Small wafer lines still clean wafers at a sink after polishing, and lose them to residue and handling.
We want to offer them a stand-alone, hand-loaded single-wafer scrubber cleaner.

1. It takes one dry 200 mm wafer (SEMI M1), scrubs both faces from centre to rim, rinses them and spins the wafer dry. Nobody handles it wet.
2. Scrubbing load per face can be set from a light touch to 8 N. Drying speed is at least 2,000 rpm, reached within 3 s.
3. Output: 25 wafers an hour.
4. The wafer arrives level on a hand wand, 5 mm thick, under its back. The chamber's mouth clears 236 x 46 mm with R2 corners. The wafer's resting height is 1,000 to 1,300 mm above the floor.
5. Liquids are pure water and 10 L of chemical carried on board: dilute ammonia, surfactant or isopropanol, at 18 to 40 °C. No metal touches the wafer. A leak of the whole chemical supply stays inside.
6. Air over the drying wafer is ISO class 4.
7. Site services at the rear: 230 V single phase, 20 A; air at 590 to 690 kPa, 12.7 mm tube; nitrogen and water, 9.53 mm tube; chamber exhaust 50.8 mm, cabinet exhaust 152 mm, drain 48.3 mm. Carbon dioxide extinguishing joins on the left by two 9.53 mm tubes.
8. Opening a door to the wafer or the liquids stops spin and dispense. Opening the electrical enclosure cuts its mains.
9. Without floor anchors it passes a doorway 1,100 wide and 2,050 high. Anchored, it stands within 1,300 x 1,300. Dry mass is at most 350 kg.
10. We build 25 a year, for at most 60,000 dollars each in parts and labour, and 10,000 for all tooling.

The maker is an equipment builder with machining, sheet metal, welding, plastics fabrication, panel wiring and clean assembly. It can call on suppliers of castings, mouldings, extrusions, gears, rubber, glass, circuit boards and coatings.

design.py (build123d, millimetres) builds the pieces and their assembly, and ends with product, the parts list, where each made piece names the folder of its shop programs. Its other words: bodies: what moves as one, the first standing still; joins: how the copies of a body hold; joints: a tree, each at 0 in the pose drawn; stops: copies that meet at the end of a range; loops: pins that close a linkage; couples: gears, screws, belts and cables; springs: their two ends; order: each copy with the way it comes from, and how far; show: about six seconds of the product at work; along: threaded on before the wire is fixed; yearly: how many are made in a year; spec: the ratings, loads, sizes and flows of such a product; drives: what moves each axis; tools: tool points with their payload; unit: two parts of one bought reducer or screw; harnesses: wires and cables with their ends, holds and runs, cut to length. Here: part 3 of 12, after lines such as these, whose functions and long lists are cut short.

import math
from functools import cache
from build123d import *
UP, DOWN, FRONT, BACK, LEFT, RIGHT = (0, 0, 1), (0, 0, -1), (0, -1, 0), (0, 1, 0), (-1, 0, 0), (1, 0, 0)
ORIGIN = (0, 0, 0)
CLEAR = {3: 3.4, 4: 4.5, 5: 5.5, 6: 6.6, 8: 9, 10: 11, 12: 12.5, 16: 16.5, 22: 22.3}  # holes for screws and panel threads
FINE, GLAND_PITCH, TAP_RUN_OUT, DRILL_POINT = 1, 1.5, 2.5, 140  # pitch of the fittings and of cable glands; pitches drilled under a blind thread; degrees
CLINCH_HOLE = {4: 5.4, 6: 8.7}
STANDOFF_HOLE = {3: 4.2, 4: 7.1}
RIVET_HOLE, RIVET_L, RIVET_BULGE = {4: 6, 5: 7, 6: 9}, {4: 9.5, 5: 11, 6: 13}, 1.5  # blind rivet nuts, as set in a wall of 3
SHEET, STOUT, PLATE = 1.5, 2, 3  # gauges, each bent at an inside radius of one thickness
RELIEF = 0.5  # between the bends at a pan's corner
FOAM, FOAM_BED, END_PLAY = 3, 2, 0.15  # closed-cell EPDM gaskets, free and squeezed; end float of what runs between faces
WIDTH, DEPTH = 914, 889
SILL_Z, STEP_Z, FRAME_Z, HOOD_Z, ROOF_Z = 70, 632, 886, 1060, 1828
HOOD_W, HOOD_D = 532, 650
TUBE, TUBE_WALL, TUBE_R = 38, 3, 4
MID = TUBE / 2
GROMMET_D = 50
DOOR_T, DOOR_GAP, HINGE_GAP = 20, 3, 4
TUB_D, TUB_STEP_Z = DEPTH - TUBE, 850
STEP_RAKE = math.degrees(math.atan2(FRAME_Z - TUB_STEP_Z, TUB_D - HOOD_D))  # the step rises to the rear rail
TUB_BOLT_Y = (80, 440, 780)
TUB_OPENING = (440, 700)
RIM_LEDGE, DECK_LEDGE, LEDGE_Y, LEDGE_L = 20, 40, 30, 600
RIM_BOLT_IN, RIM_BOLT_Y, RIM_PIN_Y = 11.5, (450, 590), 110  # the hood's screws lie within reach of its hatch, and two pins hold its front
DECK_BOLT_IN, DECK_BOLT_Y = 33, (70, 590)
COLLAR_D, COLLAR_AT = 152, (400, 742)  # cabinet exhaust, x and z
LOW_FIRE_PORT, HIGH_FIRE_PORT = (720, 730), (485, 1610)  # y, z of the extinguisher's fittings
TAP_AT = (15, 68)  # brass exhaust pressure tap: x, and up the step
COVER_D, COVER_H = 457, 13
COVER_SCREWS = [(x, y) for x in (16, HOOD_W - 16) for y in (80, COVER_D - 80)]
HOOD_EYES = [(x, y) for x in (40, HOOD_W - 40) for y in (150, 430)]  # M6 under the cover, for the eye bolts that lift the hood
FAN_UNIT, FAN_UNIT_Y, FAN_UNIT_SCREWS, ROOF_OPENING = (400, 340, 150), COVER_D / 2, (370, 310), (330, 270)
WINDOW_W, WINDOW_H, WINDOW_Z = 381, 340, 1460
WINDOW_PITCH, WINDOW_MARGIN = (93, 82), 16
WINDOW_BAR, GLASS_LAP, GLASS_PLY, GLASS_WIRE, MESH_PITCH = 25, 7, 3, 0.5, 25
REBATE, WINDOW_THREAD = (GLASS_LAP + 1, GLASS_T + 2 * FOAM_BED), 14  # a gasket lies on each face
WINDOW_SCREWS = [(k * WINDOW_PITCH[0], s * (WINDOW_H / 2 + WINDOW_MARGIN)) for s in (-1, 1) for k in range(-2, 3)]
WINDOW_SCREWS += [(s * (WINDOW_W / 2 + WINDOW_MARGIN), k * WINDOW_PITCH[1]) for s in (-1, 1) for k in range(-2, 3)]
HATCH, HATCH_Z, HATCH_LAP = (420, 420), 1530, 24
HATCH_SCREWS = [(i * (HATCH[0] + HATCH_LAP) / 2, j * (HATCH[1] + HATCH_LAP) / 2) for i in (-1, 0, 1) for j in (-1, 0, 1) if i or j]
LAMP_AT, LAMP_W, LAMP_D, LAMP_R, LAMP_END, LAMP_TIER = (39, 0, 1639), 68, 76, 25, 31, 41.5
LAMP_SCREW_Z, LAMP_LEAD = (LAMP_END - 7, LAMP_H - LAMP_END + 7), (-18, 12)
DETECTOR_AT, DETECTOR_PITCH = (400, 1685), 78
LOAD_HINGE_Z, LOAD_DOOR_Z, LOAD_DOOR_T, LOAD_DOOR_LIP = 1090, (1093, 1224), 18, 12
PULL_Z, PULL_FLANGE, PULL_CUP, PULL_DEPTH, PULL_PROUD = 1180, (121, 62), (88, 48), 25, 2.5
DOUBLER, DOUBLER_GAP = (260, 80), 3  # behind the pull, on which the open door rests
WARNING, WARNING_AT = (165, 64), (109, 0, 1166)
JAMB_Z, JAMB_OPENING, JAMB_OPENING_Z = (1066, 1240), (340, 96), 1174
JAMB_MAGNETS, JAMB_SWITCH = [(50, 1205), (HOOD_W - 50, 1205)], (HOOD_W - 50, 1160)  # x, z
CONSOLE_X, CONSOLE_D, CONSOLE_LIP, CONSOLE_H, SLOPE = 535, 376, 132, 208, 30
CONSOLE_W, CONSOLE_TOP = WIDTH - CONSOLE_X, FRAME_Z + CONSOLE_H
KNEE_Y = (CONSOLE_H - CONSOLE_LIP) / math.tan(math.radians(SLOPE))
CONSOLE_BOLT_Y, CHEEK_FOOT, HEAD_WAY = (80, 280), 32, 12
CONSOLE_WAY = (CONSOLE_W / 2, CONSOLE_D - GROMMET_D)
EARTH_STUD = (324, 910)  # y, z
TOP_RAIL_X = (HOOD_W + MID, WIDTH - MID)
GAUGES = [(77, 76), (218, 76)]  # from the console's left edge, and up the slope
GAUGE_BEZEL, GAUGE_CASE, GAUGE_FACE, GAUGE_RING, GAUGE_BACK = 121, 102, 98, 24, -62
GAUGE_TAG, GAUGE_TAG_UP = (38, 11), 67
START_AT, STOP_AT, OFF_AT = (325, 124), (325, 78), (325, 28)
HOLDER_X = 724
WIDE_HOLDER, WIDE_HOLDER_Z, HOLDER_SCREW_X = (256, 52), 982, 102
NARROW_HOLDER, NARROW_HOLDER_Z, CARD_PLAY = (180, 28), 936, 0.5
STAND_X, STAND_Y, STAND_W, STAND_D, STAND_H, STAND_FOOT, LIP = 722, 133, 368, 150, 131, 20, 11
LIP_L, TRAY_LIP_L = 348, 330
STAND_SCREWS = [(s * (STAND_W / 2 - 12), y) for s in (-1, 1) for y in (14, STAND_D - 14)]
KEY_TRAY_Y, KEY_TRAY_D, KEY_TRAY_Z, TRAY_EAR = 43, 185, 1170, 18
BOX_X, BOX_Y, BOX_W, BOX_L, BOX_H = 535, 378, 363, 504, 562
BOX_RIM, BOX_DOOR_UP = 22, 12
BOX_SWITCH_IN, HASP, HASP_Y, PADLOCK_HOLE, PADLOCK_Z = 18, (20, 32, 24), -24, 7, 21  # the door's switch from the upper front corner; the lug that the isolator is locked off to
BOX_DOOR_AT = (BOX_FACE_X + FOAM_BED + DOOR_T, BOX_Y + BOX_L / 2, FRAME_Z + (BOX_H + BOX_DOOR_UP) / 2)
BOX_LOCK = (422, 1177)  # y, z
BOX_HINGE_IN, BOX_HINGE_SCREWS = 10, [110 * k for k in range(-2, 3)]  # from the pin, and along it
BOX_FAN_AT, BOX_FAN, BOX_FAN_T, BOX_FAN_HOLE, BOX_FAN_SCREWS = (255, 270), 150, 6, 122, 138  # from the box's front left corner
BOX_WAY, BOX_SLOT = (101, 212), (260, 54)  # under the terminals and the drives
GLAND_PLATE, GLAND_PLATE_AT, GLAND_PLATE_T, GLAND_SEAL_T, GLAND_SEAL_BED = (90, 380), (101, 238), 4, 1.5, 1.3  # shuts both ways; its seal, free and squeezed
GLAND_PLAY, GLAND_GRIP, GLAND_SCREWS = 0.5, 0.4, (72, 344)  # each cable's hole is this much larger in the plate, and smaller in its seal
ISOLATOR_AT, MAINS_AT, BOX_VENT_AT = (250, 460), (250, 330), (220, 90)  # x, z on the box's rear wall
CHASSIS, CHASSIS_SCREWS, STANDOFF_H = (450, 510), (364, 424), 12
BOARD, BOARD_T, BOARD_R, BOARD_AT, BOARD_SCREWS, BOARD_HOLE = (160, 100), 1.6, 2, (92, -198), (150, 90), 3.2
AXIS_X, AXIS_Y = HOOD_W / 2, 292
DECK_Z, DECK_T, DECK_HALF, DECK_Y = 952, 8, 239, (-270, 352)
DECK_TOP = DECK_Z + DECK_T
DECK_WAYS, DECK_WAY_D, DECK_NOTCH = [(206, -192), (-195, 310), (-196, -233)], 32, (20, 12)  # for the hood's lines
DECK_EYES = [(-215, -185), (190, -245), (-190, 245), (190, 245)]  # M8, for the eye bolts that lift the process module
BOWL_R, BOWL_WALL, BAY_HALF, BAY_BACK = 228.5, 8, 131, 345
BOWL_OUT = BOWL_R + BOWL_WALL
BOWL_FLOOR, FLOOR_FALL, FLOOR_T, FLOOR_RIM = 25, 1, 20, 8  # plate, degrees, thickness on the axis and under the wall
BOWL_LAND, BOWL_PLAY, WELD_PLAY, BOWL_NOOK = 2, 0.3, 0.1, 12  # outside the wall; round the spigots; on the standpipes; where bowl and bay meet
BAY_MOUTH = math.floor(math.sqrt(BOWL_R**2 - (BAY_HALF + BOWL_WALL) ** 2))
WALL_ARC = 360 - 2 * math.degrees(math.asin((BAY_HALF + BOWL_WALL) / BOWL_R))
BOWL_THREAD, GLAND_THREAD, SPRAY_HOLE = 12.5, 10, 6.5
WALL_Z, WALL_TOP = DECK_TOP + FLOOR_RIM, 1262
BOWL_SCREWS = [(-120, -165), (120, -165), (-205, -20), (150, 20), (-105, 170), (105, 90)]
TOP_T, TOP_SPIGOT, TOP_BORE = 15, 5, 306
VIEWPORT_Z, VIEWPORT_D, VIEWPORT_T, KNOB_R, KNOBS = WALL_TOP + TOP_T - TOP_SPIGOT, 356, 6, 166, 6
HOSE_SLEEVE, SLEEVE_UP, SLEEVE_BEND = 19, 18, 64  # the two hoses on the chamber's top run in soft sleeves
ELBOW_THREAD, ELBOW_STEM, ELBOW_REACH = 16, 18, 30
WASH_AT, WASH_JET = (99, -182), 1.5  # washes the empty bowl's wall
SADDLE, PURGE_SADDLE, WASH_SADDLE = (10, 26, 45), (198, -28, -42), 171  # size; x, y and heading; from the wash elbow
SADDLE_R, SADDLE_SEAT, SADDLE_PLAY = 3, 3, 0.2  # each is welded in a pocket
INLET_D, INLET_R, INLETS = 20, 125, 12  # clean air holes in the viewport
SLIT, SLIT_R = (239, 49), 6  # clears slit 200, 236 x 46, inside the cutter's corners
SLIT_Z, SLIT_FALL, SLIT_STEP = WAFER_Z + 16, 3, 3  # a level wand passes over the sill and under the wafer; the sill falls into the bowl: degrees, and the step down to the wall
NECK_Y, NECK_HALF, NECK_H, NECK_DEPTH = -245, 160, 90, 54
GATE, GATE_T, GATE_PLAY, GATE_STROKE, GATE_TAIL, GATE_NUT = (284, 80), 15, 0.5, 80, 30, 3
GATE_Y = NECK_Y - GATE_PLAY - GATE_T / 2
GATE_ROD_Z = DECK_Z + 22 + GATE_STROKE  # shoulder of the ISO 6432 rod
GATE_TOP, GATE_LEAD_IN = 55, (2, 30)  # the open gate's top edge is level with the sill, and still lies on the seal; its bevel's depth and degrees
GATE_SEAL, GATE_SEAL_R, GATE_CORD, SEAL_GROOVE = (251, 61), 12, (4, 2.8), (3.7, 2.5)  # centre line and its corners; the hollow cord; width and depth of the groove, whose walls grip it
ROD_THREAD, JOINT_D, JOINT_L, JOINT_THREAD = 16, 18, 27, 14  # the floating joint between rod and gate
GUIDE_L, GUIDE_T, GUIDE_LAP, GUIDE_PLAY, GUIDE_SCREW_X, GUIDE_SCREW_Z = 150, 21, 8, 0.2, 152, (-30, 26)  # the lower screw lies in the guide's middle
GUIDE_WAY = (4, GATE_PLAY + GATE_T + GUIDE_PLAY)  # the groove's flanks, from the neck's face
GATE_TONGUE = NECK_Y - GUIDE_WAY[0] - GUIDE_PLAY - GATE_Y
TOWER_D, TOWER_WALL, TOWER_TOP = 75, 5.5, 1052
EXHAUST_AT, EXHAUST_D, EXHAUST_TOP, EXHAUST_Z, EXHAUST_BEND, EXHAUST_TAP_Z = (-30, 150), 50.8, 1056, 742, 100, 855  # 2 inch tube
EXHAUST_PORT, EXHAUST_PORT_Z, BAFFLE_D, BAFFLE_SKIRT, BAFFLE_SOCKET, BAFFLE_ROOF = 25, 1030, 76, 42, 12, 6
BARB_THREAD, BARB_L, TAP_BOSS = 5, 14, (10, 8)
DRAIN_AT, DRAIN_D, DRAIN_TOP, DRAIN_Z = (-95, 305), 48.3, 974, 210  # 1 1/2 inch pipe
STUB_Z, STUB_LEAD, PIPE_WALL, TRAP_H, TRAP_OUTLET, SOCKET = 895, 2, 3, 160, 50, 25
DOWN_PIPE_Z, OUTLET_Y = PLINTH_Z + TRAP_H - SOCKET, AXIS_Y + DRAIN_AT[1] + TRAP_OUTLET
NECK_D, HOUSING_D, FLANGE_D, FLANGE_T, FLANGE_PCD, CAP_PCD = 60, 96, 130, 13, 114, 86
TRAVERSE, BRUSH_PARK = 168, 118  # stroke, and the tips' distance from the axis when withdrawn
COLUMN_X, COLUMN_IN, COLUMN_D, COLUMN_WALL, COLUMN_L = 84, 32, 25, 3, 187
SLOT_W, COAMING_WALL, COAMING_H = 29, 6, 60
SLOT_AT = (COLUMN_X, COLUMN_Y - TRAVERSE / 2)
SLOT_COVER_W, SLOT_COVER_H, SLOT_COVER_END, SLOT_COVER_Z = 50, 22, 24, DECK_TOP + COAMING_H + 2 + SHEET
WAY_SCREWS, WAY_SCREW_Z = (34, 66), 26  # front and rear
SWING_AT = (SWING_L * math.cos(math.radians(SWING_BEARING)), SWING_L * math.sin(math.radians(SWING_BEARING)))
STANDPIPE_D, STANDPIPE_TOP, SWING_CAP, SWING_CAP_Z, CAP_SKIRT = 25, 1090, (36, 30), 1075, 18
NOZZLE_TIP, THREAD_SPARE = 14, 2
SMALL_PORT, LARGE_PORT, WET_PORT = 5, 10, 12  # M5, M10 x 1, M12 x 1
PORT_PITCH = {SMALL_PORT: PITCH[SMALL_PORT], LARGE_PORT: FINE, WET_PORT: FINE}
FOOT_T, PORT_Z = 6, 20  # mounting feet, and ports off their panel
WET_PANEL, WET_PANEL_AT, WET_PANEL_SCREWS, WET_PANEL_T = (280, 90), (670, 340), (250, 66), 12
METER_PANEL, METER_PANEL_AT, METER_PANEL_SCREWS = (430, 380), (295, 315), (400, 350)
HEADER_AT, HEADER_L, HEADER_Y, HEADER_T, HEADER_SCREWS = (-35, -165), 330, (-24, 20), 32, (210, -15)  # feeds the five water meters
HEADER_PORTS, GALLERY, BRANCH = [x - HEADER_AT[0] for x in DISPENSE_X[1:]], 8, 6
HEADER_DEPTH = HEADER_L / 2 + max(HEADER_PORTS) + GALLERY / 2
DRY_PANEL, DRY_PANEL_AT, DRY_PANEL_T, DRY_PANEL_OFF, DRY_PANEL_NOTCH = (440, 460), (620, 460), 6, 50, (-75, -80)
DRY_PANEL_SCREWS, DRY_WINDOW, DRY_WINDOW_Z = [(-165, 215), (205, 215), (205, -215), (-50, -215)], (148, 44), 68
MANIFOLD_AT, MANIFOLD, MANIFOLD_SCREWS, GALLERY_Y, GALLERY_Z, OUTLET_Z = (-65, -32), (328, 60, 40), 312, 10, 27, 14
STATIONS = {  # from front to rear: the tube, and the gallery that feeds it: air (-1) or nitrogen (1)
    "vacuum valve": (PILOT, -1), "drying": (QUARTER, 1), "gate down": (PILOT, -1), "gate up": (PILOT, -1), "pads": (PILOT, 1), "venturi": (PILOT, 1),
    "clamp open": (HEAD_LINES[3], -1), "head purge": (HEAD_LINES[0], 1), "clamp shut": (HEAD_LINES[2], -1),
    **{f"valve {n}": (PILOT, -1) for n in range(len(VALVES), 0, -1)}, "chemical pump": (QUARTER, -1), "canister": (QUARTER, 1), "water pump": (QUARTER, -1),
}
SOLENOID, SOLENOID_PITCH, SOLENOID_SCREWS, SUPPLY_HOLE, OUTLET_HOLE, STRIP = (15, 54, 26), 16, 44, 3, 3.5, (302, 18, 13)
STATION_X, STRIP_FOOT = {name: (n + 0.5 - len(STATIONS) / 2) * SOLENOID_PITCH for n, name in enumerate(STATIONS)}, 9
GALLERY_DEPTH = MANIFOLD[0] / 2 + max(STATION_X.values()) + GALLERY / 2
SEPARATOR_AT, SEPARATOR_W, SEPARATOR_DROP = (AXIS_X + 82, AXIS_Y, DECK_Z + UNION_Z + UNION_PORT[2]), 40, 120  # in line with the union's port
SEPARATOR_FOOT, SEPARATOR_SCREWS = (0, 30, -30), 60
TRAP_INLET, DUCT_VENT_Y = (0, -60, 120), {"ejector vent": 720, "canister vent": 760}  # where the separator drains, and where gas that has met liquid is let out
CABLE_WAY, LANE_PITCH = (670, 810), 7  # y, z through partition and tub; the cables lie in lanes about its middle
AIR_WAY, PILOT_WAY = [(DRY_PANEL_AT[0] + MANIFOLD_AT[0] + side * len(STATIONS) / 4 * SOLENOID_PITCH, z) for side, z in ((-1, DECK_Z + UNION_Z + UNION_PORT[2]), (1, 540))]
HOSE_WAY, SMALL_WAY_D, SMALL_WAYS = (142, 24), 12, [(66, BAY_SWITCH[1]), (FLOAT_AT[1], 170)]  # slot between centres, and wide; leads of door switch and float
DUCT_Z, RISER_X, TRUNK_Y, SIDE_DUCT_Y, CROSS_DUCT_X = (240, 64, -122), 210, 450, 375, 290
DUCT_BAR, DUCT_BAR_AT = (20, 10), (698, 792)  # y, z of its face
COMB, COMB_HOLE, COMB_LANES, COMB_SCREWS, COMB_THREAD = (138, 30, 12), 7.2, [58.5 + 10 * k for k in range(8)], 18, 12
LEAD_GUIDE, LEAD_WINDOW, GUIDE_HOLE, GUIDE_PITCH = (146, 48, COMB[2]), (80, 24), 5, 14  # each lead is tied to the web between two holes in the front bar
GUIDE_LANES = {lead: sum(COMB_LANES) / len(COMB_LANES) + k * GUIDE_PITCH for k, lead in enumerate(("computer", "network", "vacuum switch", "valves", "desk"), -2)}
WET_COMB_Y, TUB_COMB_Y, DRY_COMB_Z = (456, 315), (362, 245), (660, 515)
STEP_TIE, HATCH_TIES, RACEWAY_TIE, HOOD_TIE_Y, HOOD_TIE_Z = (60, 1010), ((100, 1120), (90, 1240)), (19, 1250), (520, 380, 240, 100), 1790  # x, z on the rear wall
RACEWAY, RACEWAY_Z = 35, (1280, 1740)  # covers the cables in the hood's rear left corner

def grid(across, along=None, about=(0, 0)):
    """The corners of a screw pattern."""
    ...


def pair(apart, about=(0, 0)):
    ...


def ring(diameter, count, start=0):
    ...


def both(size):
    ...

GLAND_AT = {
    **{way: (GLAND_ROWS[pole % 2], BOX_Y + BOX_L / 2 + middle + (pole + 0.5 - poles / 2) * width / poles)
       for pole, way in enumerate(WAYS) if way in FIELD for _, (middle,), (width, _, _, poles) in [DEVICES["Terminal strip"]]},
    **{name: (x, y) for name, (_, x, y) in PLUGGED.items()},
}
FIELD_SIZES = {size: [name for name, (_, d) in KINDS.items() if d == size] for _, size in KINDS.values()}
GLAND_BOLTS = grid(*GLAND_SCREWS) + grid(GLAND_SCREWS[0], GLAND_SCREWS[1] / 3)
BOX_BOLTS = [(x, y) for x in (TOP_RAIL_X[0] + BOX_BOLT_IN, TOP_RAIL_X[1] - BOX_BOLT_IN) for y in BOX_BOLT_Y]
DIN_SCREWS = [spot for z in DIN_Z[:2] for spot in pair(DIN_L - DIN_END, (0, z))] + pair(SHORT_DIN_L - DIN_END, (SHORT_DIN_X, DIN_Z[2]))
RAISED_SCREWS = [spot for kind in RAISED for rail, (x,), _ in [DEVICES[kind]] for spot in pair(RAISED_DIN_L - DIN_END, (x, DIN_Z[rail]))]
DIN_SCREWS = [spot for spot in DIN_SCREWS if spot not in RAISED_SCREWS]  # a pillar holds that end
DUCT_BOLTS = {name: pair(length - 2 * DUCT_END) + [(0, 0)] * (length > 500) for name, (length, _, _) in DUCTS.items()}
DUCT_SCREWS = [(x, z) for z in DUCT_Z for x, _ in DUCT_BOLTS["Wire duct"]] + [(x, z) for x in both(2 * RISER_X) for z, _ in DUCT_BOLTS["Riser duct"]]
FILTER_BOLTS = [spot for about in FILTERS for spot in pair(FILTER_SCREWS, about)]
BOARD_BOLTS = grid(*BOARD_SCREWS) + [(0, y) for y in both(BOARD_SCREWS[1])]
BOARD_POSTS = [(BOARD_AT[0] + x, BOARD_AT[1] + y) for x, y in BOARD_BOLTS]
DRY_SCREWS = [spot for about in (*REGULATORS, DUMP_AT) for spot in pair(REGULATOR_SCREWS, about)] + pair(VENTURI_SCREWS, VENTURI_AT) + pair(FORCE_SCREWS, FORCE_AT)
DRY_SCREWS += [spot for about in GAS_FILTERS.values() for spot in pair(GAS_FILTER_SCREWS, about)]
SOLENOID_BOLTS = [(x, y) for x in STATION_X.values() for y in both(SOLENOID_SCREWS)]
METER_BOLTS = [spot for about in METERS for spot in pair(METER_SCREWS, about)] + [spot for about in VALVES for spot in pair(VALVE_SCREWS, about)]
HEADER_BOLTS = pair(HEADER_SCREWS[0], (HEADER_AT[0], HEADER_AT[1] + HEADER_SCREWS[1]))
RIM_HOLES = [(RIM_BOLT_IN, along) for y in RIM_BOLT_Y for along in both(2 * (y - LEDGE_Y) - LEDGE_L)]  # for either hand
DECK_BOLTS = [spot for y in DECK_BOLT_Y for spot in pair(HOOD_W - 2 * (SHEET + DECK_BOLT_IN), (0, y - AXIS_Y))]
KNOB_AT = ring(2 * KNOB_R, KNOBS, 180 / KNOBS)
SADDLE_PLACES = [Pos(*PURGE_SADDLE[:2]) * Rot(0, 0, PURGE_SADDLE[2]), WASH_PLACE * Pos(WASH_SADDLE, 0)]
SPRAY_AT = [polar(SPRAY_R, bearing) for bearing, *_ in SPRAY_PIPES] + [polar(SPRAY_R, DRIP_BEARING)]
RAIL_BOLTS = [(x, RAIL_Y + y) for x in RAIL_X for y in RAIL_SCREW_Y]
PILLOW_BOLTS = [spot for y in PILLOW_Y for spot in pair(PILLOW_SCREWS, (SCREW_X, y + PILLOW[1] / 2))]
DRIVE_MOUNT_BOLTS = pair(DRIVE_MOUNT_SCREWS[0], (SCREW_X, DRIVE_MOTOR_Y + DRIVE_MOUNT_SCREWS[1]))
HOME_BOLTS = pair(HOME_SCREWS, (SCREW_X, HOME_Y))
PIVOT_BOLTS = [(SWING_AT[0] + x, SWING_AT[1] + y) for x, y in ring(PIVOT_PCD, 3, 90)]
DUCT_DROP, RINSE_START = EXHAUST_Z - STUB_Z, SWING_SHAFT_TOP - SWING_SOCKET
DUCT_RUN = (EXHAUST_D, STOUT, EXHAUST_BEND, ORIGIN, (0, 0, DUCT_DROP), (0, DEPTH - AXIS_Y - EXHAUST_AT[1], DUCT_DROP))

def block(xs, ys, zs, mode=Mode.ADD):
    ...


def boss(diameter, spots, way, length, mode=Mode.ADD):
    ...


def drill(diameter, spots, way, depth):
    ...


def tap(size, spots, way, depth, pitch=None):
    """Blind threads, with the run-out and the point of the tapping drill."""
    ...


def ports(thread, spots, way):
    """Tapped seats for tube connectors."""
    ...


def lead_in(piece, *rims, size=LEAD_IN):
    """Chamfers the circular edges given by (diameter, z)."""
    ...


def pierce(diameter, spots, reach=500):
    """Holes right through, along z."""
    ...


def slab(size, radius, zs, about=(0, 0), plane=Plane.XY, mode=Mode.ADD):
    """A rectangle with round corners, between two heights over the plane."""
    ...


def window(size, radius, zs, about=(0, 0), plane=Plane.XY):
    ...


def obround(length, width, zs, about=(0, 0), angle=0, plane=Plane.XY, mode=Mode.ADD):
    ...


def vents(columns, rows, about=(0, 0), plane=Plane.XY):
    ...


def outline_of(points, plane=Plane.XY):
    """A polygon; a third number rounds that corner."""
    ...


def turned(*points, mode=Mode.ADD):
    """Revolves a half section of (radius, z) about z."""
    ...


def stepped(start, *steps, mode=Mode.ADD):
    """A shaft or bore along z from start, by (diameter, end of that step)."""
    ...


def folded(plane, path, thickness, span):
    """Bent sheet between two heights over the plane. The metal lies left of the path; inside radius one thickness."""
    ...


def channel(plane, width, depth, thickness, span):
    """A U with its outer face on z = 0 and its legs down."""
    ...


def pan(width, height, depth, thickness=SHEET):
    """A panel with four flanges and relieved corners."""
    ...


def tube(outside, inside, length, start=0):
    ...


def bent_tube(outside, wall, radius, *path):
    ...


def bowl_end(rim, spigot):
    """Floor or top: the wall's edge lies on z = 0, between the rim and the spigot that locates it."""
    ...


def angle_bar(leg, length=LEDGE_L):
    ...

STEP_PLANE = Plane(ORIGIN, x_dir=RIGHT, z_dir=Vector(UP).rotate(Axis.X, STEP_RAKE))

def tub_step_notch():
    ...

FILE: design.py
def make_tub_side():
    with BuildPart() as shell:
        folded(Plane.XY, [(HOOD_W, SHEET), (HOOD_W, TUB_D), (SHEET, TUB_D)], SHEET, (0, HOOD_Z - STEP_Z))
        tub_step_notch()
        drill(GROMMET_D, [(HOOD_W, CABLE_WAY[0], CABLE_WAY[1] - STEP_Z)], LEFT, SHEET)
        obround(*HOSE_WAY, (HOOD_W - SHEET, HOOD_W), (AIR_WAY[0], AIR_WAY[1] - STEP_Z), plane=Plane.YZ, mode=Mode.SUBTRACT)
        drill(CLINCH_HOLE[4], [(HOOD_W, SIDE_DUCT_Y + y, CABLE_WAY[1] - STEP_Z) for y, _ in DUCT_BOLTS["Side duct"]], LEFT, SHEET)
        drill(CLEAR[4], [(HOOD_W, y, AIR_WAY[1] + z - STEP_Z) for y in TUB_COMB_Y for z in both(COMB_SCREWS)], LEFT, SHEET)
        drill(COLLAR_D, [(COLLAR_AT[0], TUB_D, COLLAR_AT[1] - STEP_Z)], FRONT, SHEET)
        drill(EXHAUST_D + 0.1, [(AXIS_X + EXHAUST_AT[0], TUB_D, EXHAUST_Z - STEP_Z)], FRONT, SHEET)
    return shell.part


def make_tub_step():
    length = math.floor((TUB_D - HOOD_D - 2 * SHEET) / math.cos(math.radians(STEP_RAKE)) + 0.5)
    with BuildPart() as step:
        folded(Plane.YZ, [polar(length, STEP_RAKE), (0, 0), (0, HOOD_Z - TUB_STEP_Z)], SHEET, (SHEET, HOOD_W - SHEET))
        with BuildSketch(STEP_PLANE), Locations(TAP_AT):
            Circle(CLEAR[12] / 2)
        extrude(amount=-SHEET, mode=Mode.SUBTRACT)
    return step.part


def make_tub_floor():
    middle = (HOOD_W / 2, TUB_D / 2)
    with BuildPart() as floor:
        slab((HOOD_W - 2 * SHEET, TUB_D - 2 * SHEET), 2, (0, PLATE), middle)
        window(TUB_OPENING, 30, (0, PLATE), middle)
        pierce(CLEAR[6], [(x, y) for x in (MID, HOOD_W - MID) for y in TUB_BOLT_Y])
    return floor.part


def make_deck_ledge():
    with BuildPart() as ledge:
        angle_bar(DECK_LEDGE)
        pierce(RIVET_HOLE[5], [(DECK_BOLT_IN, y - LEDGE_Y - LEDGE_L / 2) for y in DECK_BOLT_Y])
    return ledge.part


def make_tub_ledge():
    with BuildPart() as ledge:
        angle_bar(RIM_LEDGE)
        pierce(RIVET_HOLE[5], RIM_HOLES)
    return ledge.part


def make_duct_bar():  # carries the cross duct from wall to wall
    with BuildPart() as bar:
        slab((HOOD_W - 2 * SHEET, DUCT_BAR[0]), 0, (-DUCT_BAR[1], 0))
        pierce(4, [(CROSS_DUCT_X - AXIS_X + x, y) for x, y in DUCT_BOLTS["Cross duct"]])  # M4
    return bar.part


def make_separator_bar():  # carries the vacuum separator from wall to wall
    with BuildPart() as bar:
        slab((HOOD_W - 2 * SHEET, DUCT_BAR[0]), 0, (-DUCT_BAR[1], 0), (AXIS_X - SEPARATOR_AT[0], 0))
        pierce(4, pair(SEPARATOR_SCREWS))  # M4
    return bar.part


def make_exhaust_collar():  # 6 inch duct
    with BuildPart() as collar:
        tube(COLLAR_D, COLLAR_D - 2 * SHEET, TUBE + SHEET)
    return collar.part

def make_exhaust_duct():
    with BuildPart() as duct:
        bent_tube(*DUCT_RUN)
        drill(TAP_BOSS[0] + WELD_PLAY, [(0, 0, EXHAUST_TAP_Z - STUB_Z)], BACK, EXHAUST_D)
        drill(TAP_BOSS[0] + WELD_PLAY, [(0, y - AXIS_Y - EXHAUST_AT[1], DUCT_DROP) for y in DUCT_VENT_Y.values()], RIGHT, EXHAUST_D)
    return duct.part


def make_tap_boss():  # for the tube to the chamber's exhaust gauge, and the vents of ejector and canister
    with BuildPart() as seat:
        tube(TAP_BOSS[0], BARB_THREAD, TAP_BOSS[1], -TAP_BOSS[1])  # M5
    return seat.part


# Hood: origin at its front left bottom corner


def load_door_notch():
    block((0, HOOD_W), (0, LOAD_DOOR_T + 1), (2 * LOAD_HINGE_Z - LOAD_DOOR_Z[0] - HOOD_Z, LOAD_DOOR_Z[1] + 2 - HOOD_Z), Mode.SUBTRACT)


def make_hood_front():
    lamp_z = LAMP_AT[2] - HOOD_Z
    with BuildPart() as shell:
        folded(Plane.XY, [(0, HOOD_D), (0, 0), (HOOD_W, 0)], SHEET, (0, ROOF_Z - HOOD_Z))
        load_door_notch()
        window((WINDOW_W, WINDOW_H), 2, (-SHEET, 0), (AXIS_X, WINDOW_Z - HOOD_Z), Plane.XZ)
        drill(CLEAR[4], [(AXIS_X + x, 0, WINDOW_Z - HOOD_Z + z) for x, z in WINDOW_SCREWS], BACK, SHEET)
        drill(CLEAR[4], [(LAMP_AT[0], 0, lamp_z + z) for z in LAMP_SCREW_Z], BACK, SHEET)
        drill(CLEAR[8], [(LAMP_AT[0] + LAMP_LEAD[0], 0, lamp_z + LAMP_LEAD[1])], BACK, SHEET)
        drill(CLEAR[4], [(0, DETECTOR_AT[0], DETECTOR_AT[1] - HOOD_Z + z) for z in both(DETECTOR_PITCH)], RIGHT, SHEET)
        drill(CLEAR[16], [(0, HIGH_FIRE_PORT[0], HIGH_FIRE_PORT[1] - HOOD_Z)], RIGHT, SHEET)
    return shell.part


def make_hood_side():
    with BuildPart() as shell:
        folded(Plane.XY, [(HOOD_W, SHEET), (HOOD_W, HOOD_D), (SHEET, HOOD_D)], SHEET, (0, ROOF_Z - HOOD_Z))
        load_door_notch()
        window(HATCH, 20, (-HOOD_D, SHEET - HOOD_D), (AXIS_X, HATCH_Z - HOOD_Z), Plane.XZ)
        drill(CLINCH_HOLE[4], [(AXIS_X + x, HOOD_D, HATCH_Z - HOOD_Z + z) for x, z in HATCH_SCREWS], FRONT, SHEET)
    return shell.part


def make_hood_roof():
    with BuildPart() as roof:
        slab((HOOD_W - 2 * SHEET, HOOD_D - 2 * SHEET), 2, (-PLATE, 0), (HOOD_W / 2, HOOD_D / 2))
        window(ROOF_OPENING, 20, (-PLATE, 0), (AXIS_X, FAN_UNIT_Y))
        pierce(CLEAR[5], grid(*FAN_UNIT_SCREWS, (AXIS_X, FAN_UNIT_Y)))
        pierce(RIVET_HOLE[5], COVER_SCREWS)
        pierce(RIVET_HOLE[6], HOOD_EYES)
    return roof.part


def make_hood_ledge():
    with BuildPart() as ledge:
        angle_bar(RIM_LEDGE)
        pierce(CLEAR[6], RIM_HOLES + [(RIM_BOLT_IN, along) for along in both(LEDGE_L - 2 * (RIM_PIN_Y - LEDGE_Y))])  # wide for M5 and the pins, as both shells are welded
    return ledge.part


def make_hood_raceway():  # origin in the corner that it closes
    with BuildPart() as cover:
        folded(Plane.XY, [(0, -RACEWAY), (RACEWAY, -RACEWAY), (RACEWAY, 0)], SHEET, (0, RACEWAY_Z[1] - RACEWAY_Z[0]))
    return cover.part


def make_top_cover():
    with BuildPart() as cover:
        pan(HOOD_W, COVER_D, COVER_H)
        pierce(CLEAR[5], [(x - HOOD_W / 2, y - COVER_D / 2) for x, y in COVER_SCREWS])
        vents(4, 15)  # the filter fan's intake
    return cover.part


def make_rear_hatch():
    with BuildPart() as hatch:
        slab((HATCH[0] + 2 * HATCH_LAP, HATCH[1] + 2 * HATCH_LAP), 6, (0, SHEET))
        pierce(CLEAR[4], HATCH_SCREWS)
    return hatch.part


def make_door_jamb():
    middle = sum(JAMB_Z) / 2
    with BuildPart() as jamb:
        channel(Plane.YZ, JAMB_Z[1] - JAMB_Z[0], DOOR_T, SHEET, both(HOOD_W - 4 * SHEET))
        window(JAMB_OPENING, 10, (-SHEET, 0), (0, JAMB_OPENING_Z - middle))
        pierce(CLEAR[4], [(AXIS_X - x, z - middle) for x, z in JAMB_MAGNETS])
        pierce(CLEAR[12], [(AXIS_X - JAMB_SWITCH[0], JAMB_SWITCH[1] - middle)])
    return jamb.part


def make_load_door():
    half, corner = (LOAD_DOOR_Z[1] - LOAD_DOOR_Z[0]) / 2, 2 * SHEET + RELIEF
    with BuildPart() as door:
        channel(Plane.XZ, HOOD_W, LOAD_DOOR_T, SHEET, (corner - half, half))
        folded(Plane.YZ, [(half, -LOAD_DOOR_LIP), (half, 0), (0, 0)], SHEET, both(HOOD_W - 2 * corner))  # a blunt, stiff edge under the operator's arms
        fillet(door.edges().filter_by(Axis.X).group_by(Axis.Z)[0].group_by(Axis.Y)[0], 6)
        window((PULL_CUP[0] + 0.4, PULL_CUP[1] + 0.4), 4, (-SHEET, 0), (0, PULL_Z - sum(LOAD_DOOR_Z) / 2))
    return door.part


def make_door_doubler():
    with BuildPart() as doubler:
        slab(DOUBLER, 10, (0, PLATE))
        window([side + 2 * DOUBLER_GAP for side in PULL_CUP], 7, (0, PLATE))
    return doubler.part


def make_warning_plate():
    with BuildPart() as plate:
        slab(WARNING, 1, (0, SHEET))
    return plate.part


def window_bar(length, pitch):
    """Lies along x with the opening's edge on y = 0; the rebate holds the glass between its gaskets."""
    block(both(length), (0, WINDOW_BAR), (-WINDOW_BAR, 0))
    block(both(length), (0, REBATE[0]), (-REBATE[1], 0), Mode.SUBTRACT)
    tap(4, [(k * pitch, WINDOW_MARGIN, 0) for k in range(-2, 3)], DOWN, WINDOW_THREAD)


def make_window_rail():
    with BuildPart() as bar:
        window_bar(WINDOW_W + 2 * WINDOW_BAR, WINDOW_PITCH[0])
    return bar.part


def make_window_stile():
    with BuildPart() as bar:
        window_bar(WINDOW_H, WINDOW_PITCH[1])
    return bar.part


def make_window_gasket():
    with BuildPart() as gasket:
        slab((WINDOW_W + 2 * GLASS_LAP, WINDOW_H + 2 * GLASS_LAP), 1, (-FOAM, 0))
        window((WINDOW_W, WINDOW_H), 2, (-FOAM, 0))
    return gasket.part


# Console: origin at its front left bottom corner

SLOPE_PLANE = Plane((0, 0, CONSOLE_LIP), x_dir=RIGHT, z_dir=Vector(UP).rotate(Axis.X, SLOPE))


def make_console_skin():
    path = [(CONSOLE_D, CONSOLE_H - DOOR_T), (CONSOLE_D, CONSOLE_H), (KNEE_Y, CONSOLE_H), (0, CONSOLE_LIP), (0, 0)]
    with BuildPart() as skin:
        folded(Plane.YZ, path, SHEET, (0, CONSOLE_W))
        with BuildSketch(SLOPE_PLANE):
            with Locations(*GAUGES):
                Circle(GAUGE_CASE / 2 + 0.5)
            with Locations(START_AT, STOP_AT, OFF_AT):
                Circle(CLEAR[22] / 2)  # IEC 60947-5-1 D22
        extrude(amount=-SHEET, mode=Mode.SUBTRACT)
        pierce(CLINCH_HOLE[4], [(STAND_X - CONSOLE_X + x, STAND_Y + y) for x, y in STAND_SCREWS])
        drill(CLEAR[3], [(x, 0, z) for x, z in pair(2 * HOLDER_SCREW_X, (HOLDER_X - CONSOLE_X, WIDE_HOLDER_Z - FRAME_Z))], BACK, SHEET)
        pierce(GROMMET_D, [CONSOLE_WAY])  # leads of monitor, keyboard and mouse
    return skin.part


def console_cheek(bolt_in):
    """The left-hand blank: it fits inside the skin, and its foot turns inward."""
    shift = SHEET * math.tan(math.radians(SLOPE / 2)), SHEET * math.tan(math.radians(45 - SLOPE / 2))
    inside = [(SHEET, 0), (CONSOLE_D - SHEET, 0), (CONSOLE_D - SHEET, CONSOLE_H - SHEET, 2), (KNEE_Y + shift[0], CONSOLE_H - SHEET, 2), (SHEET, CONSOLE_LIP - shift[1], 2)]
    folded(Plane.XZ, [(0, CONSOLE_H), (0, 0), (CHEEK_FOOT, 0)], SHEET, (-CONSOLE_D, 0))
    extrude(outline_of(inside, Plane.YZ), CHEEK_FOOT, dir=RIGHT, mode=Mode.INTERSECT)
    pierce(CLINCH_HOLE[6], [(bolt_in, y) for y in CONSOLE_BOLT_Y])


def make_left_cheek():
    with BuildPart() as cheek:
        console_cheek(TOP_RAIL_X[0] - CONSOLE_X)
    return cheek.part


def make_right_cheek():
    with BuildPart() as cheek:
        console_cheek(MID)
        drill(CLEAR[4], [(0, EARTH_STUD[0], EARTH_STUD[1] - FRAME_Z)], RIGHT, SHEET)
        mirror(about=Plane.YZ, mode=Mode.REPLACE)
    return cheek.part


def lip_relief(length, edge, inward, top):
    block(both(length + 2 * STOUT), (edge, edge + inward * 3 * STOUT), (top - STOUT, top), Mode.SUBTRACT)


def make_monitor_stand():
    half, underside = STAND_W / 2, STAND_H - STOUT
    with BuildPart() as stand:
        folded(Plane.XZ, [(half - STAND_FOOT, 0), (half, 0), (half, STAND_H), (-half, STAND_H), (-half, 0), (STAND_FOOT - half, 0)], STOUT, (-STAND_D, 0))
        lip_relief(LIP_L, 0, 1, STAND_H)
        lip_relief(TRAY_LIP_L, STAND_D, -1, STAND_H)
        folded(Plane.YZ, [(0, underside + LIP), (0, underside), (STAND_D / 2, underside)], STOUT, both(LIP_L))  # keeps the monitor on
        folded(Plane.YZ, [(STAND_D, STAND_H - LIP), (STAND_D, STAND_H), (STAND_D / 2, STAND_H)], STOUT, both(TRAY_LIP_L))  # stiffens the rear edge
        drill(CLEAR[4], STAND_SCREWS, UP, STOUT)
    return stand.part


def make_keyboard_tray():
    half, ear_from = STAND_W / 2 - STOUT, STAND_Y - KEY_TRAY_Y
    with BuildPart() as tray:
        block(both(2 * half), (0, ear_from - STOUT), (-STOUT, 0))
        lip_relief(TRAY_LIP_L, 0, 1, 0)
        block(both(2 * half - 6 * STOUT), (ear_from - STOUT, ear_from), (-STOUT, 0))  # between the ears' reliefs
        folded(Plane.YZ, [(0, LIP - STOUT), (0, -STOUT), (ear_from, -STOUT)], STOUT, both(TRAY_LIP_L))  # keeps the keyboard on
        folded(Plane.XZ, [(-half, TRAY_EAR), (-half, -STOUT), (half, -STOUT), (half, TRAY_EAR)], STOUT, (-KEY_TRAY_D, -ear_from))
    return tray.part


def holder_section(height):
    """An aluminium profile with two lips that a card slides under."""
    edge = height / 2
    half = [(edge, 0), (edge, 4.5), (edge - 3, 4.5), (edge - 3, 3.2), (edge - SHEET, 3.2), (edge - SHEET, SHEET)]
    return half + [(-y, z) for y, z in reversed(half)]


def card_holder(length, height):
    extrude(outline_of(holder_section(height), Plane.YZ), length / 2, both=True)


def make_wide_card_holder():
    with BuildPart() as holder:
        card_holder(*WIDE_HOLDER)
        pierce(CLEAR[3], pair(2 * HOLDER_SCREW_X))
    return holder.part


def make_narrow_card_holder():
    with BuildPart() as holder:
        card_holder(*NARROW_HOLDER)
    return holder.part


def make_gauge_tag():
    with BuildPart() as tag:
        slab(GAUGE_TAG, 1, (0, SHEET))
    return tag.part


def make_status_card():
    with BuildPart() as card:
        slab((NARROW_HOLDER[0], NARROW_HOLDER[1] - 2 * SHEET - CARD_PLAY), 1, (0, SHEET))
    return card.part


# Electrical box: origin at its front left bottom corner


def make_box_wrap():
    rear = Plane.XZ.offset(-BOX_L)
    with BuildPart() as wrap:
        folded(Plane.XY, [(BOX_W - SHEET, BOX_L), (0, BOX_L), (0, 0), (BOX_W - SHEET, 0)], SHEET, (0, BOX_H))
        drill(STANDOFF_HOLE[4], [(0, y, z) for y, z in grid(*CHASSIS_SCREWS, (BOX_L / 2, BOX_H / 2))], RIGHT, SHEET)
        for (x, z), thread in ((ISOLATOR_AT, 22), (MAINS_AT, 16)):
            drill(CLEAR[thread], [(x, BOX_L, z)], FRONT, SHEET)
        drill(CLINCH_HOLE[4], [(BOX_W + FOAM_BED / 2 - BOX_HINGE_IN, BOX_L, BOX_DOOR_AT[2] - FRAME_Z + z) for z in BOX_HINGE_SCREWS], FRONT, SHEET)
        vents(2, 7, BOX_VENT_AT, rear)
    return wrap.part


def box_end():
    slab((BOX_W - 2 * SHEET, BOX_L - 2 * SHEET), 2, (0, STOUT), (BOX_W / 2, BOX_L / 2))


def make_box_floor():
    with BuildPart() as floor:
        box_end()
        pierce(CLEAR[5], [(x - BOX_X, y - BOX_Y) for x, y in BOX_BOLTS])
        pierce(CLINCH_HOLE[4], [(x + GLAND_PLATE_AT[0], y + GLAND_PLATE_AT[1]) for x, y in GLAND_BOLTS])
        obround(*BOX_SLOT, (0, STOUT), BOX_WAY, 90, mode=Mode.SUBTRACT)
    return floor.part


def gland_sheet(thickness, over):
    slab(GLAND_PLATE, 6, (0, thickness))
    pierce(CLEAR[4], GLAND_BOLTS)
    for size, names in FIELD_SIZES.items():
        pierce(size + over, [(x - BOX_X - GLAND_PLATE_AT[0], y - BOX_Y - GLAND_PLATE_AT[1]) for x, y in map(GLAND_AT.get, names)])


def make_gland_plate():  # screwed down inside the box, with one hole for each cable
    with BuildPart() as plate:
        gland_sheet(GLAND_PLATE_T, GLAND_PLAY)
    return plate.part


def make_gland_seal():  # under the plate, tight round each cable
    with BuildPart() as seal:
        gland_sheet(GLAND_SEAL_T, -GLAND_GRIP)
    return seal.part


def make_box_roof():
    with BuildPart() as roof:
        box_end()
        window((BOX_FAN_HOLE, BOX_FAN_HOLE), 3, (0, STOUT), BOX_FAN_AT)
        pierce(CLINCH_HOLE[4], grid(BOX_FAN_SCREWS, about=BOX_FAN_AT))
    return roof.part


def make_box_face():
    with BuildPart() as face:
        slab((BOX_L, BOX_H), 1, (-SHEET, 0))
        window((BOX_L - 2 * BOX_RIM, BOX_H - 2 * BOX_RIM), 10, (-SHEET, 0))
        pierce(CLEAR[12], [(BOX_SWITCH_IN - BOX_L / 2, BOX_H / 2 - BOX_SWITCH_IN)])
    return face.part


def make_box_gasket():
    height = BOX_H - BOX_DOOR_UP
    with BuildPart() as gasket:
        slab((BOX_L, height), 3, (0, FOAM))
        window((BOX_L - 16, height - 16), 3, (0, FOAM))
    return gasket.part


def make_box_door():
    with BuildPart() as door:
        pan(BOX_L, BOX_H - BOX_DOOR_UP, DOOR_T)
        pierce(CLEAR[22], [(BOX_LOCK[0] - BOX_DOOR_AT[1], BOX_LOCK[1] - BOX_DOOR_AT[2])])
    return door.part


def make_isolator_hasp():  # its hole meets the knob's when the isolator is off
    width, height, foot = HASP
    with BuildPart() as hasp:
        folded(Plane.YZ, [(0, foot), (0, 0), (height, 0)], PLATE, both(width))
        fillet(hasp.edges().filter_by(Axis.Z).group_by(Axis.Y)[-1], 6)
        pierce(PADLOCK_HOLE, [(0, PADLOCK_Z)])
    return hasp.part


def make_chassis_plate():
    with BuildPart() as plate:
        slab(CHASSIS, 4, (0, PLATE))
        pierce(CLEAR[4], grid(*CHASSIS_SCREWS))
        pierce(CLINCH_HOLE[4], DIN_SCREWS + RAISED_SCREWS + DUCT_SCREWS)
        pierce(STANDOFF_HOLE[3], BOARD_POSTS)
    return plate.part


def make_interlock_board():
    with BuildPart() as board:
        slab(BOARD, BOARD_R, (0, BOARD_T))
        pierce(BOARD_HOLE, BOARD_BOLTS)
    return board.part


# Fluid panels and drain


def make_plumbing_panel():
    with BuildPart() as panel:
        slab(WET_PANEL, 6, (-WET_PANEL_T, 0))
        pierce(5, grid(*WET_PANEL_SCREWS))  # M5
        pierce(4, FILTER_BOLTS)  # M4
    return panel.part


def make_meter_panel():
    with BuildPart() as panel:
        slab(METER_PANEL, 6, (-WET_PANEL_T, 0))
        pierce(5, grid(*METER_PANEL_SCREWS))  # M5
        pierce(4, METER_BOLTS + HEADER_BOLTS)  # M4
    return panel.part


def make_water_header():
    """Origin on the panel, under the gallery; the water enters at the -x end."""
    inlet, outlets = [(-HEADER_L / 2, 0, PORT_Z)], [(x, HEADER_Y[1], PORT_Z) for x in HEADER_PORTS]
    with BuildPart() as header:
        block(both(HEADER_L), HEADER_Y, (0, HEADER_T))
        drill(GALLERY, inlet, RIGHT, HEADER_DEPTH)
        drill(BRANCH, outlets, FRONT, HEADER_Y[1])
        ports(WET_PORT, inlet, RIGHT)
        ports(WET_PORT, outlets, FRONT)
        pierce(CLEAR[4], pair(HEADER_SCREWS[0], (0, HEADER_SCREWS[1])))
    return header.part


def make_air_panel():
    """Stands off the partition, so that the hoses rise and turn through it in one bend."""
    front, rear, (low, high), (notch_x, notch_y) = MANIFOLD_AT[0] - MANIFOLD[0] / 2, DRY_PANEL[0] / 2, both(DRY_PANEL[1]), DRY_PANEL_NOTCH
    corners = [(front, high), (front, notch_y), (notch_x, notch_y), (notch_x, low), (rear, low), (rear, high)]
    with BuildPart() as panel:
        extrude(outline_of([(*corner, 6) for corner in corners]), DRY_PANEL_T, dir=DOWN)
        window(DRY_WINDOW, 10, (-DRY_PANEL_T, 0), (PILOT_WAY[0] - DRY_PANEL_AT[0], DRY_WINDOW_Z))
        pierce(CLEAR[5], DRY_PANEL_SCREWS)
        pierce(4, DRY_SCREWS + pair(MANIFOLD_SCREWS, MANIFOLD_AT))  # M4
    return panel.part


def make_solenoid_manifold():
    """Air runs in the lower gallery and nitrogen in the upper; each valve joins one of them to its outlet in the top edge."""
    (length, height, depth), core = MANIFOLD, SMALL_PORT - PORT_PITCH[SMALL_PORT]
    ends, inlet = [(length / 2, y, GALLERY_Z) for y in both(2 * GALLERY_Y)], [(0, -height / 2, GALLERY_Z)]
    outlets = [(x, height / 2, OUTLET_Z) for x in STATION_X.values()]
    with BuildPart() as manifold:
        slab(MANIFOLD, 0, (0, depth))
        drill(GALLERY, ends, LEFT, GALLERY_DEPTH)
        drill(BRANCH, inlet, BACK, height / 2 - GALLERY_Y)
        drill(core, outlets, FRONT, height / 2 + core / 2)
        drill(SUPPLY_HOLE, [(STATION_X[name], side * GALLERY_Y, depth) for name, (_, side) in STATIONS.items()], DOWN, depth - GALLERY_Z)
        drill(OUTLET_HOLE, [(x, 0, depth) for x in STATION_X.values()], DOWN, depth - OUTLET_Z)
        ports(LARGE_PORT, ends, LEFT)
        ports(LARGE_PORT, inlet, BACK)
        ports(SMALL_PORT, outlets, FRONT)
        tap(3, [(x, y, depth) for x, y in SOLENOID_BOLTS], DOWN, 7)
        pierce(CLEAR[4], pair(MANIFOLD_SCREWS))
    return manifold.part


def make_line_comb():
    """Stands off a wall along x, with a hole for each line."""
    length, height, thickness = COMB
    with BuildPart() as comb:
        block((0, length), both(height), both(thickness))
        pierce(COMB_HOLE, [(x, 0) for x in COMB_LANES])
        tap(4, [(0, y, 0) for y in both(COMB_SCREWS)], RIGHT, COMB_THREAD)
    return comb.part


def make_lead_guide():
    """Stands off a wall along x; its window passes the moulded plugs of the computer's leads."""
    length, height, thickness = LEAD_GUIDE
    with BuildPart() as guide:
        block((0, length), both(height), both(thickness))
        window(LEAD_WINDOW, 4, both(thickness), (sum(COMB_LANES) / len(COMB_LANES), 0))
        holes = {lane + side for lane in GUIDE_LANES.values() for side in both(GUIDE_PITCH)}
        drill(GUIDE_HOLE, [(x, -height / 2, 0) for x in sorted(holes)], BACK, height / 2)
        tap(4, [(0, y, 0) for y in both(COMB_SCREWS)], RIGHT, COMB_THREAD)
    return guide.part


def make_down_pipe():
    with BuildPart() as pipe:
        tube(DRAIN_D, DRAIN_D - 2 * PIPE_WALL, STUB_Z - DOWN_PIPE_Z)
    return pipe.part


def make_outlet_pipe():
    with BuildPart() as pipe:
        tube(DRAIN_D, DRAIN_D - 2 * PIPE_WALL, DEPTH + SOCKET - OUTLET_Y)
    return pipe.part



def make_deck():
    with BuildPart() as deck:
        slab((2 * DECK_HALF, DECK_Y[1] - DECK_Y[0]), 6, (0, DECK_T), (0, sum(DECK_Y) / 2))
        obround(TRAVERSE, SLOT_W, (0, DECK_T), SLOT_AT, 90, mode=Mode.SUBTRACT)
        pierce(NECK_D + 0.3, [(0, 0)])
        pierce(EXHAUST_D + 3.2, [EXHAUST_AT, DRAIN_AT])
        pierce(24, [SWING_AT, *SPRAY_AT])
        pierce(DECK_WAY_D, DECK_WAYS)
        window(DECK_NOTCH, 3, (0, DECK_T), (STEP_TIE[0] - AXIS_X, DECK_Y[1]))  # passes the stud of the hood cables' tie
        pierce(16, [(0, GATE_Y)])  # M16 x 1.5, the gate cylinder's nose
        pierce(CLEAR[6], BOWL_SCREWS)  # wide for M5, so that the warm bowl can grow
        pierce(CLEAR[5], DECK_BOLTS)
        pierce(8, DECK_EYES)  # M8
        pierce(6, ring(FLANGE_PCD, 4, 45))  # M6
        pierce(5, PILLOW_BOLTS)  # M5
        pierce(4, DRIVE_MOUNT_BOLTS + PIVOT_BOLTS)  # M4
        pierce(3, RAIL_BOLTS + HOME_BOLTS)  # M3
    return deck.part


def make_bowl_floor():  # falls to the drain
    with BuildPart() as floor:
        bowl_end(-FLOOR_RIM, BOWL_FLOOR - FLOOR_RIM)
        split(bisect_by=Plane((0, 0, FLOOR_T - FLOOR_RIM), z_dir=Vector(UP).rotate(Axis.X, -FLOOR_FALL)), keep=Keep.BOTTOM)
        obround(TRAVERSE, SLOT_W + 2 * COAMING_WALL + WELD_PLAY, both(2 * BOWL_FLOOR), SLOT_AT, 90, mode=Mode.SUBTRACT)
        for diameter, spot in ((TOWER_D, (0, 0)), (EXHAUST_D, EXHAUST_AT), (DRAIN_D, DRAIN_AT), (STANDPIPE_D, SWING_AT)):
            pierce(diameter + WELD_PLAY, [spot])
        pierce(SPRAY_HOLE, SPRAY_AT)
        tap(12, [(x, y, -FLOOR_RIM) for x, y in SPRAY_AT], UP, GLAND_THREAD, FINE)  # spray pipe glands
        tap(5, [(x, y, -FLOOR_RIM) for x, y in BOWL_SCREWS], UP, BOWL_THREAD)
    return floor.part


def make_bowl_wall():
    with BuildPart() as wall:
        with BuildSketch(Plane.XZ.rotated((0, 0, 270 - WALL_ARC / 2))):
            with Locations((BOWL_R, 0)):
                Rectangle(BOWL_WALL, WALL_TOP - WALL_Z, align=Align.MIN)
        revolve(axis=Axis.Z, revolution_arc=WALL_ARC)
        window((SLIT[0], SLIT[1] + SLIT_STEP), SLIT_R, (0, BOWL_OUT), (0, SLIT_Z - SLIT_STEP / 2 - WALL_Z), Plane.XZ)
    return wall.part


def make_brush_bay():
    half, back = BAY_HALF + BOWL_WALL, BAY_BACK + BOWL_WALL
    with BuildPart() as bay:
        folded(Plane.XY, [(half, BAY_MOUTH), (half, back), (-half, back), (-half, BAY_MOUTH)], BOWL_WALL, (0, WALL_TOP - WALL_Z))
        drill(3, [(COLUMN_X + x, BAY_BACK, SLOT_COVER_Z + WAY_SCREW_Z - WALL_Z) for x in both(WAY_SCREWS[1])], BACK, BOWL_WALL)  # M3, the way cover; sealed with PTFE tape
    return bay.part


def make_bowl_top():
    upper = TOP_T - TOP_SPIGOT
    with BuildPart() as top:
        bowl_end(upper, -TOP_SPIGOT)
        pierce(TOP_BORE, [(0, 0)])
        pierce(6, KNOB_AT)  # M6
        pierce(ELBOW_THREAD, [WASH_AT])  # M16 x 1.5
        with BuildSketch(Plane.XY.offset(upper)), Locations(*SADDLE_PLACES):
            RectangleRounded(SADDLE[0] + SADDLE_PLAY, SADDLE[1] + SADDLE_PLAY, SADDLE_R)
        extrude(amount=-SADDLE_SEAT, mode=Mode.SUBTRACT)
    return top.part


def make_hose_saddle():
    with BuildPart() as saddle:
        slab(SADDLE, SADDLE_R, (-SADDLE_SEAT, SADDLE[2]))
        drill(HOSE_SLEEVE + 1, [(-SADDLE[0] / 2, 0, SLEEVE_UP)], RIGHT, SADDLE[0])
    return saddle.part


def make_viewport():
    with BuildPart() as viewport:
        boss(VIEWPORT_D, [ORIGIN], UP, VIEWPORT_T)
        pierce(CLEAR[6], KNOB_AT)
        pierce(INLET_D, ring(2 * INLET_R, INLETS))
        pierce(CLEAR[ELBOW_THREAD], [(0, 0)])
    return viewport.part


def make_slit_neck():  # slit 200; origin in the middle of its face
    with BuildPart() as neck:
        block(both(2 * NECK_HALF), (0, NECK_DEPTH), both(NECK_H))
        pierce(2 * BOWL_OUT, [(0, -NECK_Y)])
        window(SLIT, SLIT_R, (-NECK_DEPTH, 0), plane=Plane.XZ)
        window(SLIT, SLIT_R, both(4 * NECK_DEPTH), (0, -RELIEF), Plane.XZ.rotated((-SLIT_FALL, 0, 0)))
        with BuildSketch(Plane.XZ):
            RectangleRounded(*[side + SEAL_GROOVE[0] for side in GATE_SEAL], GATE_SEAL_R + SEAL_GROOVE[0] / 2)
            offset(amount=-SEAL_GROOVE[0], mode=Mode.SUBTRACT)
        extrude(amount=-SEAL_GROOVE[1], mode=Mode.SUBTRACT)
        tap(4, [(x, 0, z) for x in both(2 * GUIDE_SCREW_X) for z in GUIDE_SCREW_Z], BACK, 12)
    return neck.part


def make_gate():
    half, low, foot = GATE[0] / 2, -GATE[1] / 2, GATE_ROD_Z + GATE_NUT + JOINT_L - SLIT_Z
    right = [(GATE_TAIL / 2, foot), (GATE_TAIL / 2, low, 20), (half, low, 2), (half, GATE_TOP, 2)]
    face, (depth, angle) = GATE_T / 2, GATE_LEAD_IN
    bevel = [(face, GATE_TOP), (face - depth, GATE_TOP), (face, GATE_TOP - depth / math.tan(math.radians(angle)))]
    with BuildPart() as gate:
        extrude(outline_of(right + [(-p[0], *p[1:]) for p in reversed(right)], Plane.XZ), GATE_T / 2, both=True)
        for side in (-1, 1):
            block((side * (half - GUIDE_LAP - GATE_PLAY), side * half), (GATE_TONGUE, GATE_T), (low, GATE_TOP), Mode.SUBTRACT)  # leaves the tongues that run in the guides
        extrude(outline_of(bevel, Plane.YZ), half, both=True, mode=Mode.SUBTRACT)
        tap(6, [(0, 0, foot)], UP, JOINT_THREAD + THREAD_SPARE)
    return gate.part


def make_gate_guide():  # origin on the neck's face, level with the guide's middle; turned over, it serves the left side
    with BuildPart() as guide:
        block((GATE[0] / 2 - GUIDE_LAP, NECK_HALF), (-GUIDE_T, 0), both(GUIDE_L))
        block((0, GATE[0] / 2 + GUIDE_PLAY), [-y for y in GUIDE_WAY], both(GUIDE_L), Mode.SUBTRACT)
        drill(CLEAR[4], [(GUIDE_SCREW_X, 0, k * (GUIDE_SCREW_Z[1] - GUIDE_SCREW_Z[0])) for k in (-1, 0, 1)], FRONT, GUIDE_T)
    return guide.part


def make_spindle_tower():
    with BuildPart() as tower:
        tube(TOWER_D, TOWER_D - 2 * TOWER_WALL, TOWER_TOP - DECK_TOP)
    return tower.part


def make_arm_standpipe():
    with BuildPart() as pipe:
        tube(STANDPIPE_D, STANDPIPE_D - 2 * PIPE_WALL, STANDPIPE_TOP - DECK_TOP)
    return pipe.part


def make_exhaust_stub():  # draws through four ports under the baffle
    with BuildPart() as stub:
        tube(EXHAUST_D, EXHAUST_D - 2 * PIPE_WALL, EXHAUST_TOP - STUB_Z)
        lead_in(stub, (EXHAUST_D, 0), size=STUB_LEAD)
        for way in (RIGHT, BACK, LEFT, FRONT):
            drill(EXHAUST_PORT, [(0, 0, EXHAUST_PORT_Z - STUB_Z)], way, EXHAUST_D)
    return stub.part


def make_exhaust_baffle():  # a bell socket-welded on the stub, which sheds the spray past its ports
    with BuildPart() as baffle:
        turned((0, -BAFFLE_SKIRT), (BAFFLE_D / 2, -BAFFLE_SKIRT), (BAFFLE_D / 2, BAFFLE_ROOF / 2), (5, BAFFLE_ROOF), (0, BAFFLE_ROOF))
        stepped(-BAFFLE_SKIRT, (BAFFLE_D - 2 * PIPE_WALL, -BAFFLE_SOCKET), (EXHAUST_D, 0), mode=Mode.SUBTRACT)
        lead_in(baffle, (EXHAUST_D, -BAFFLE_SOCKET))
    return baffle.part
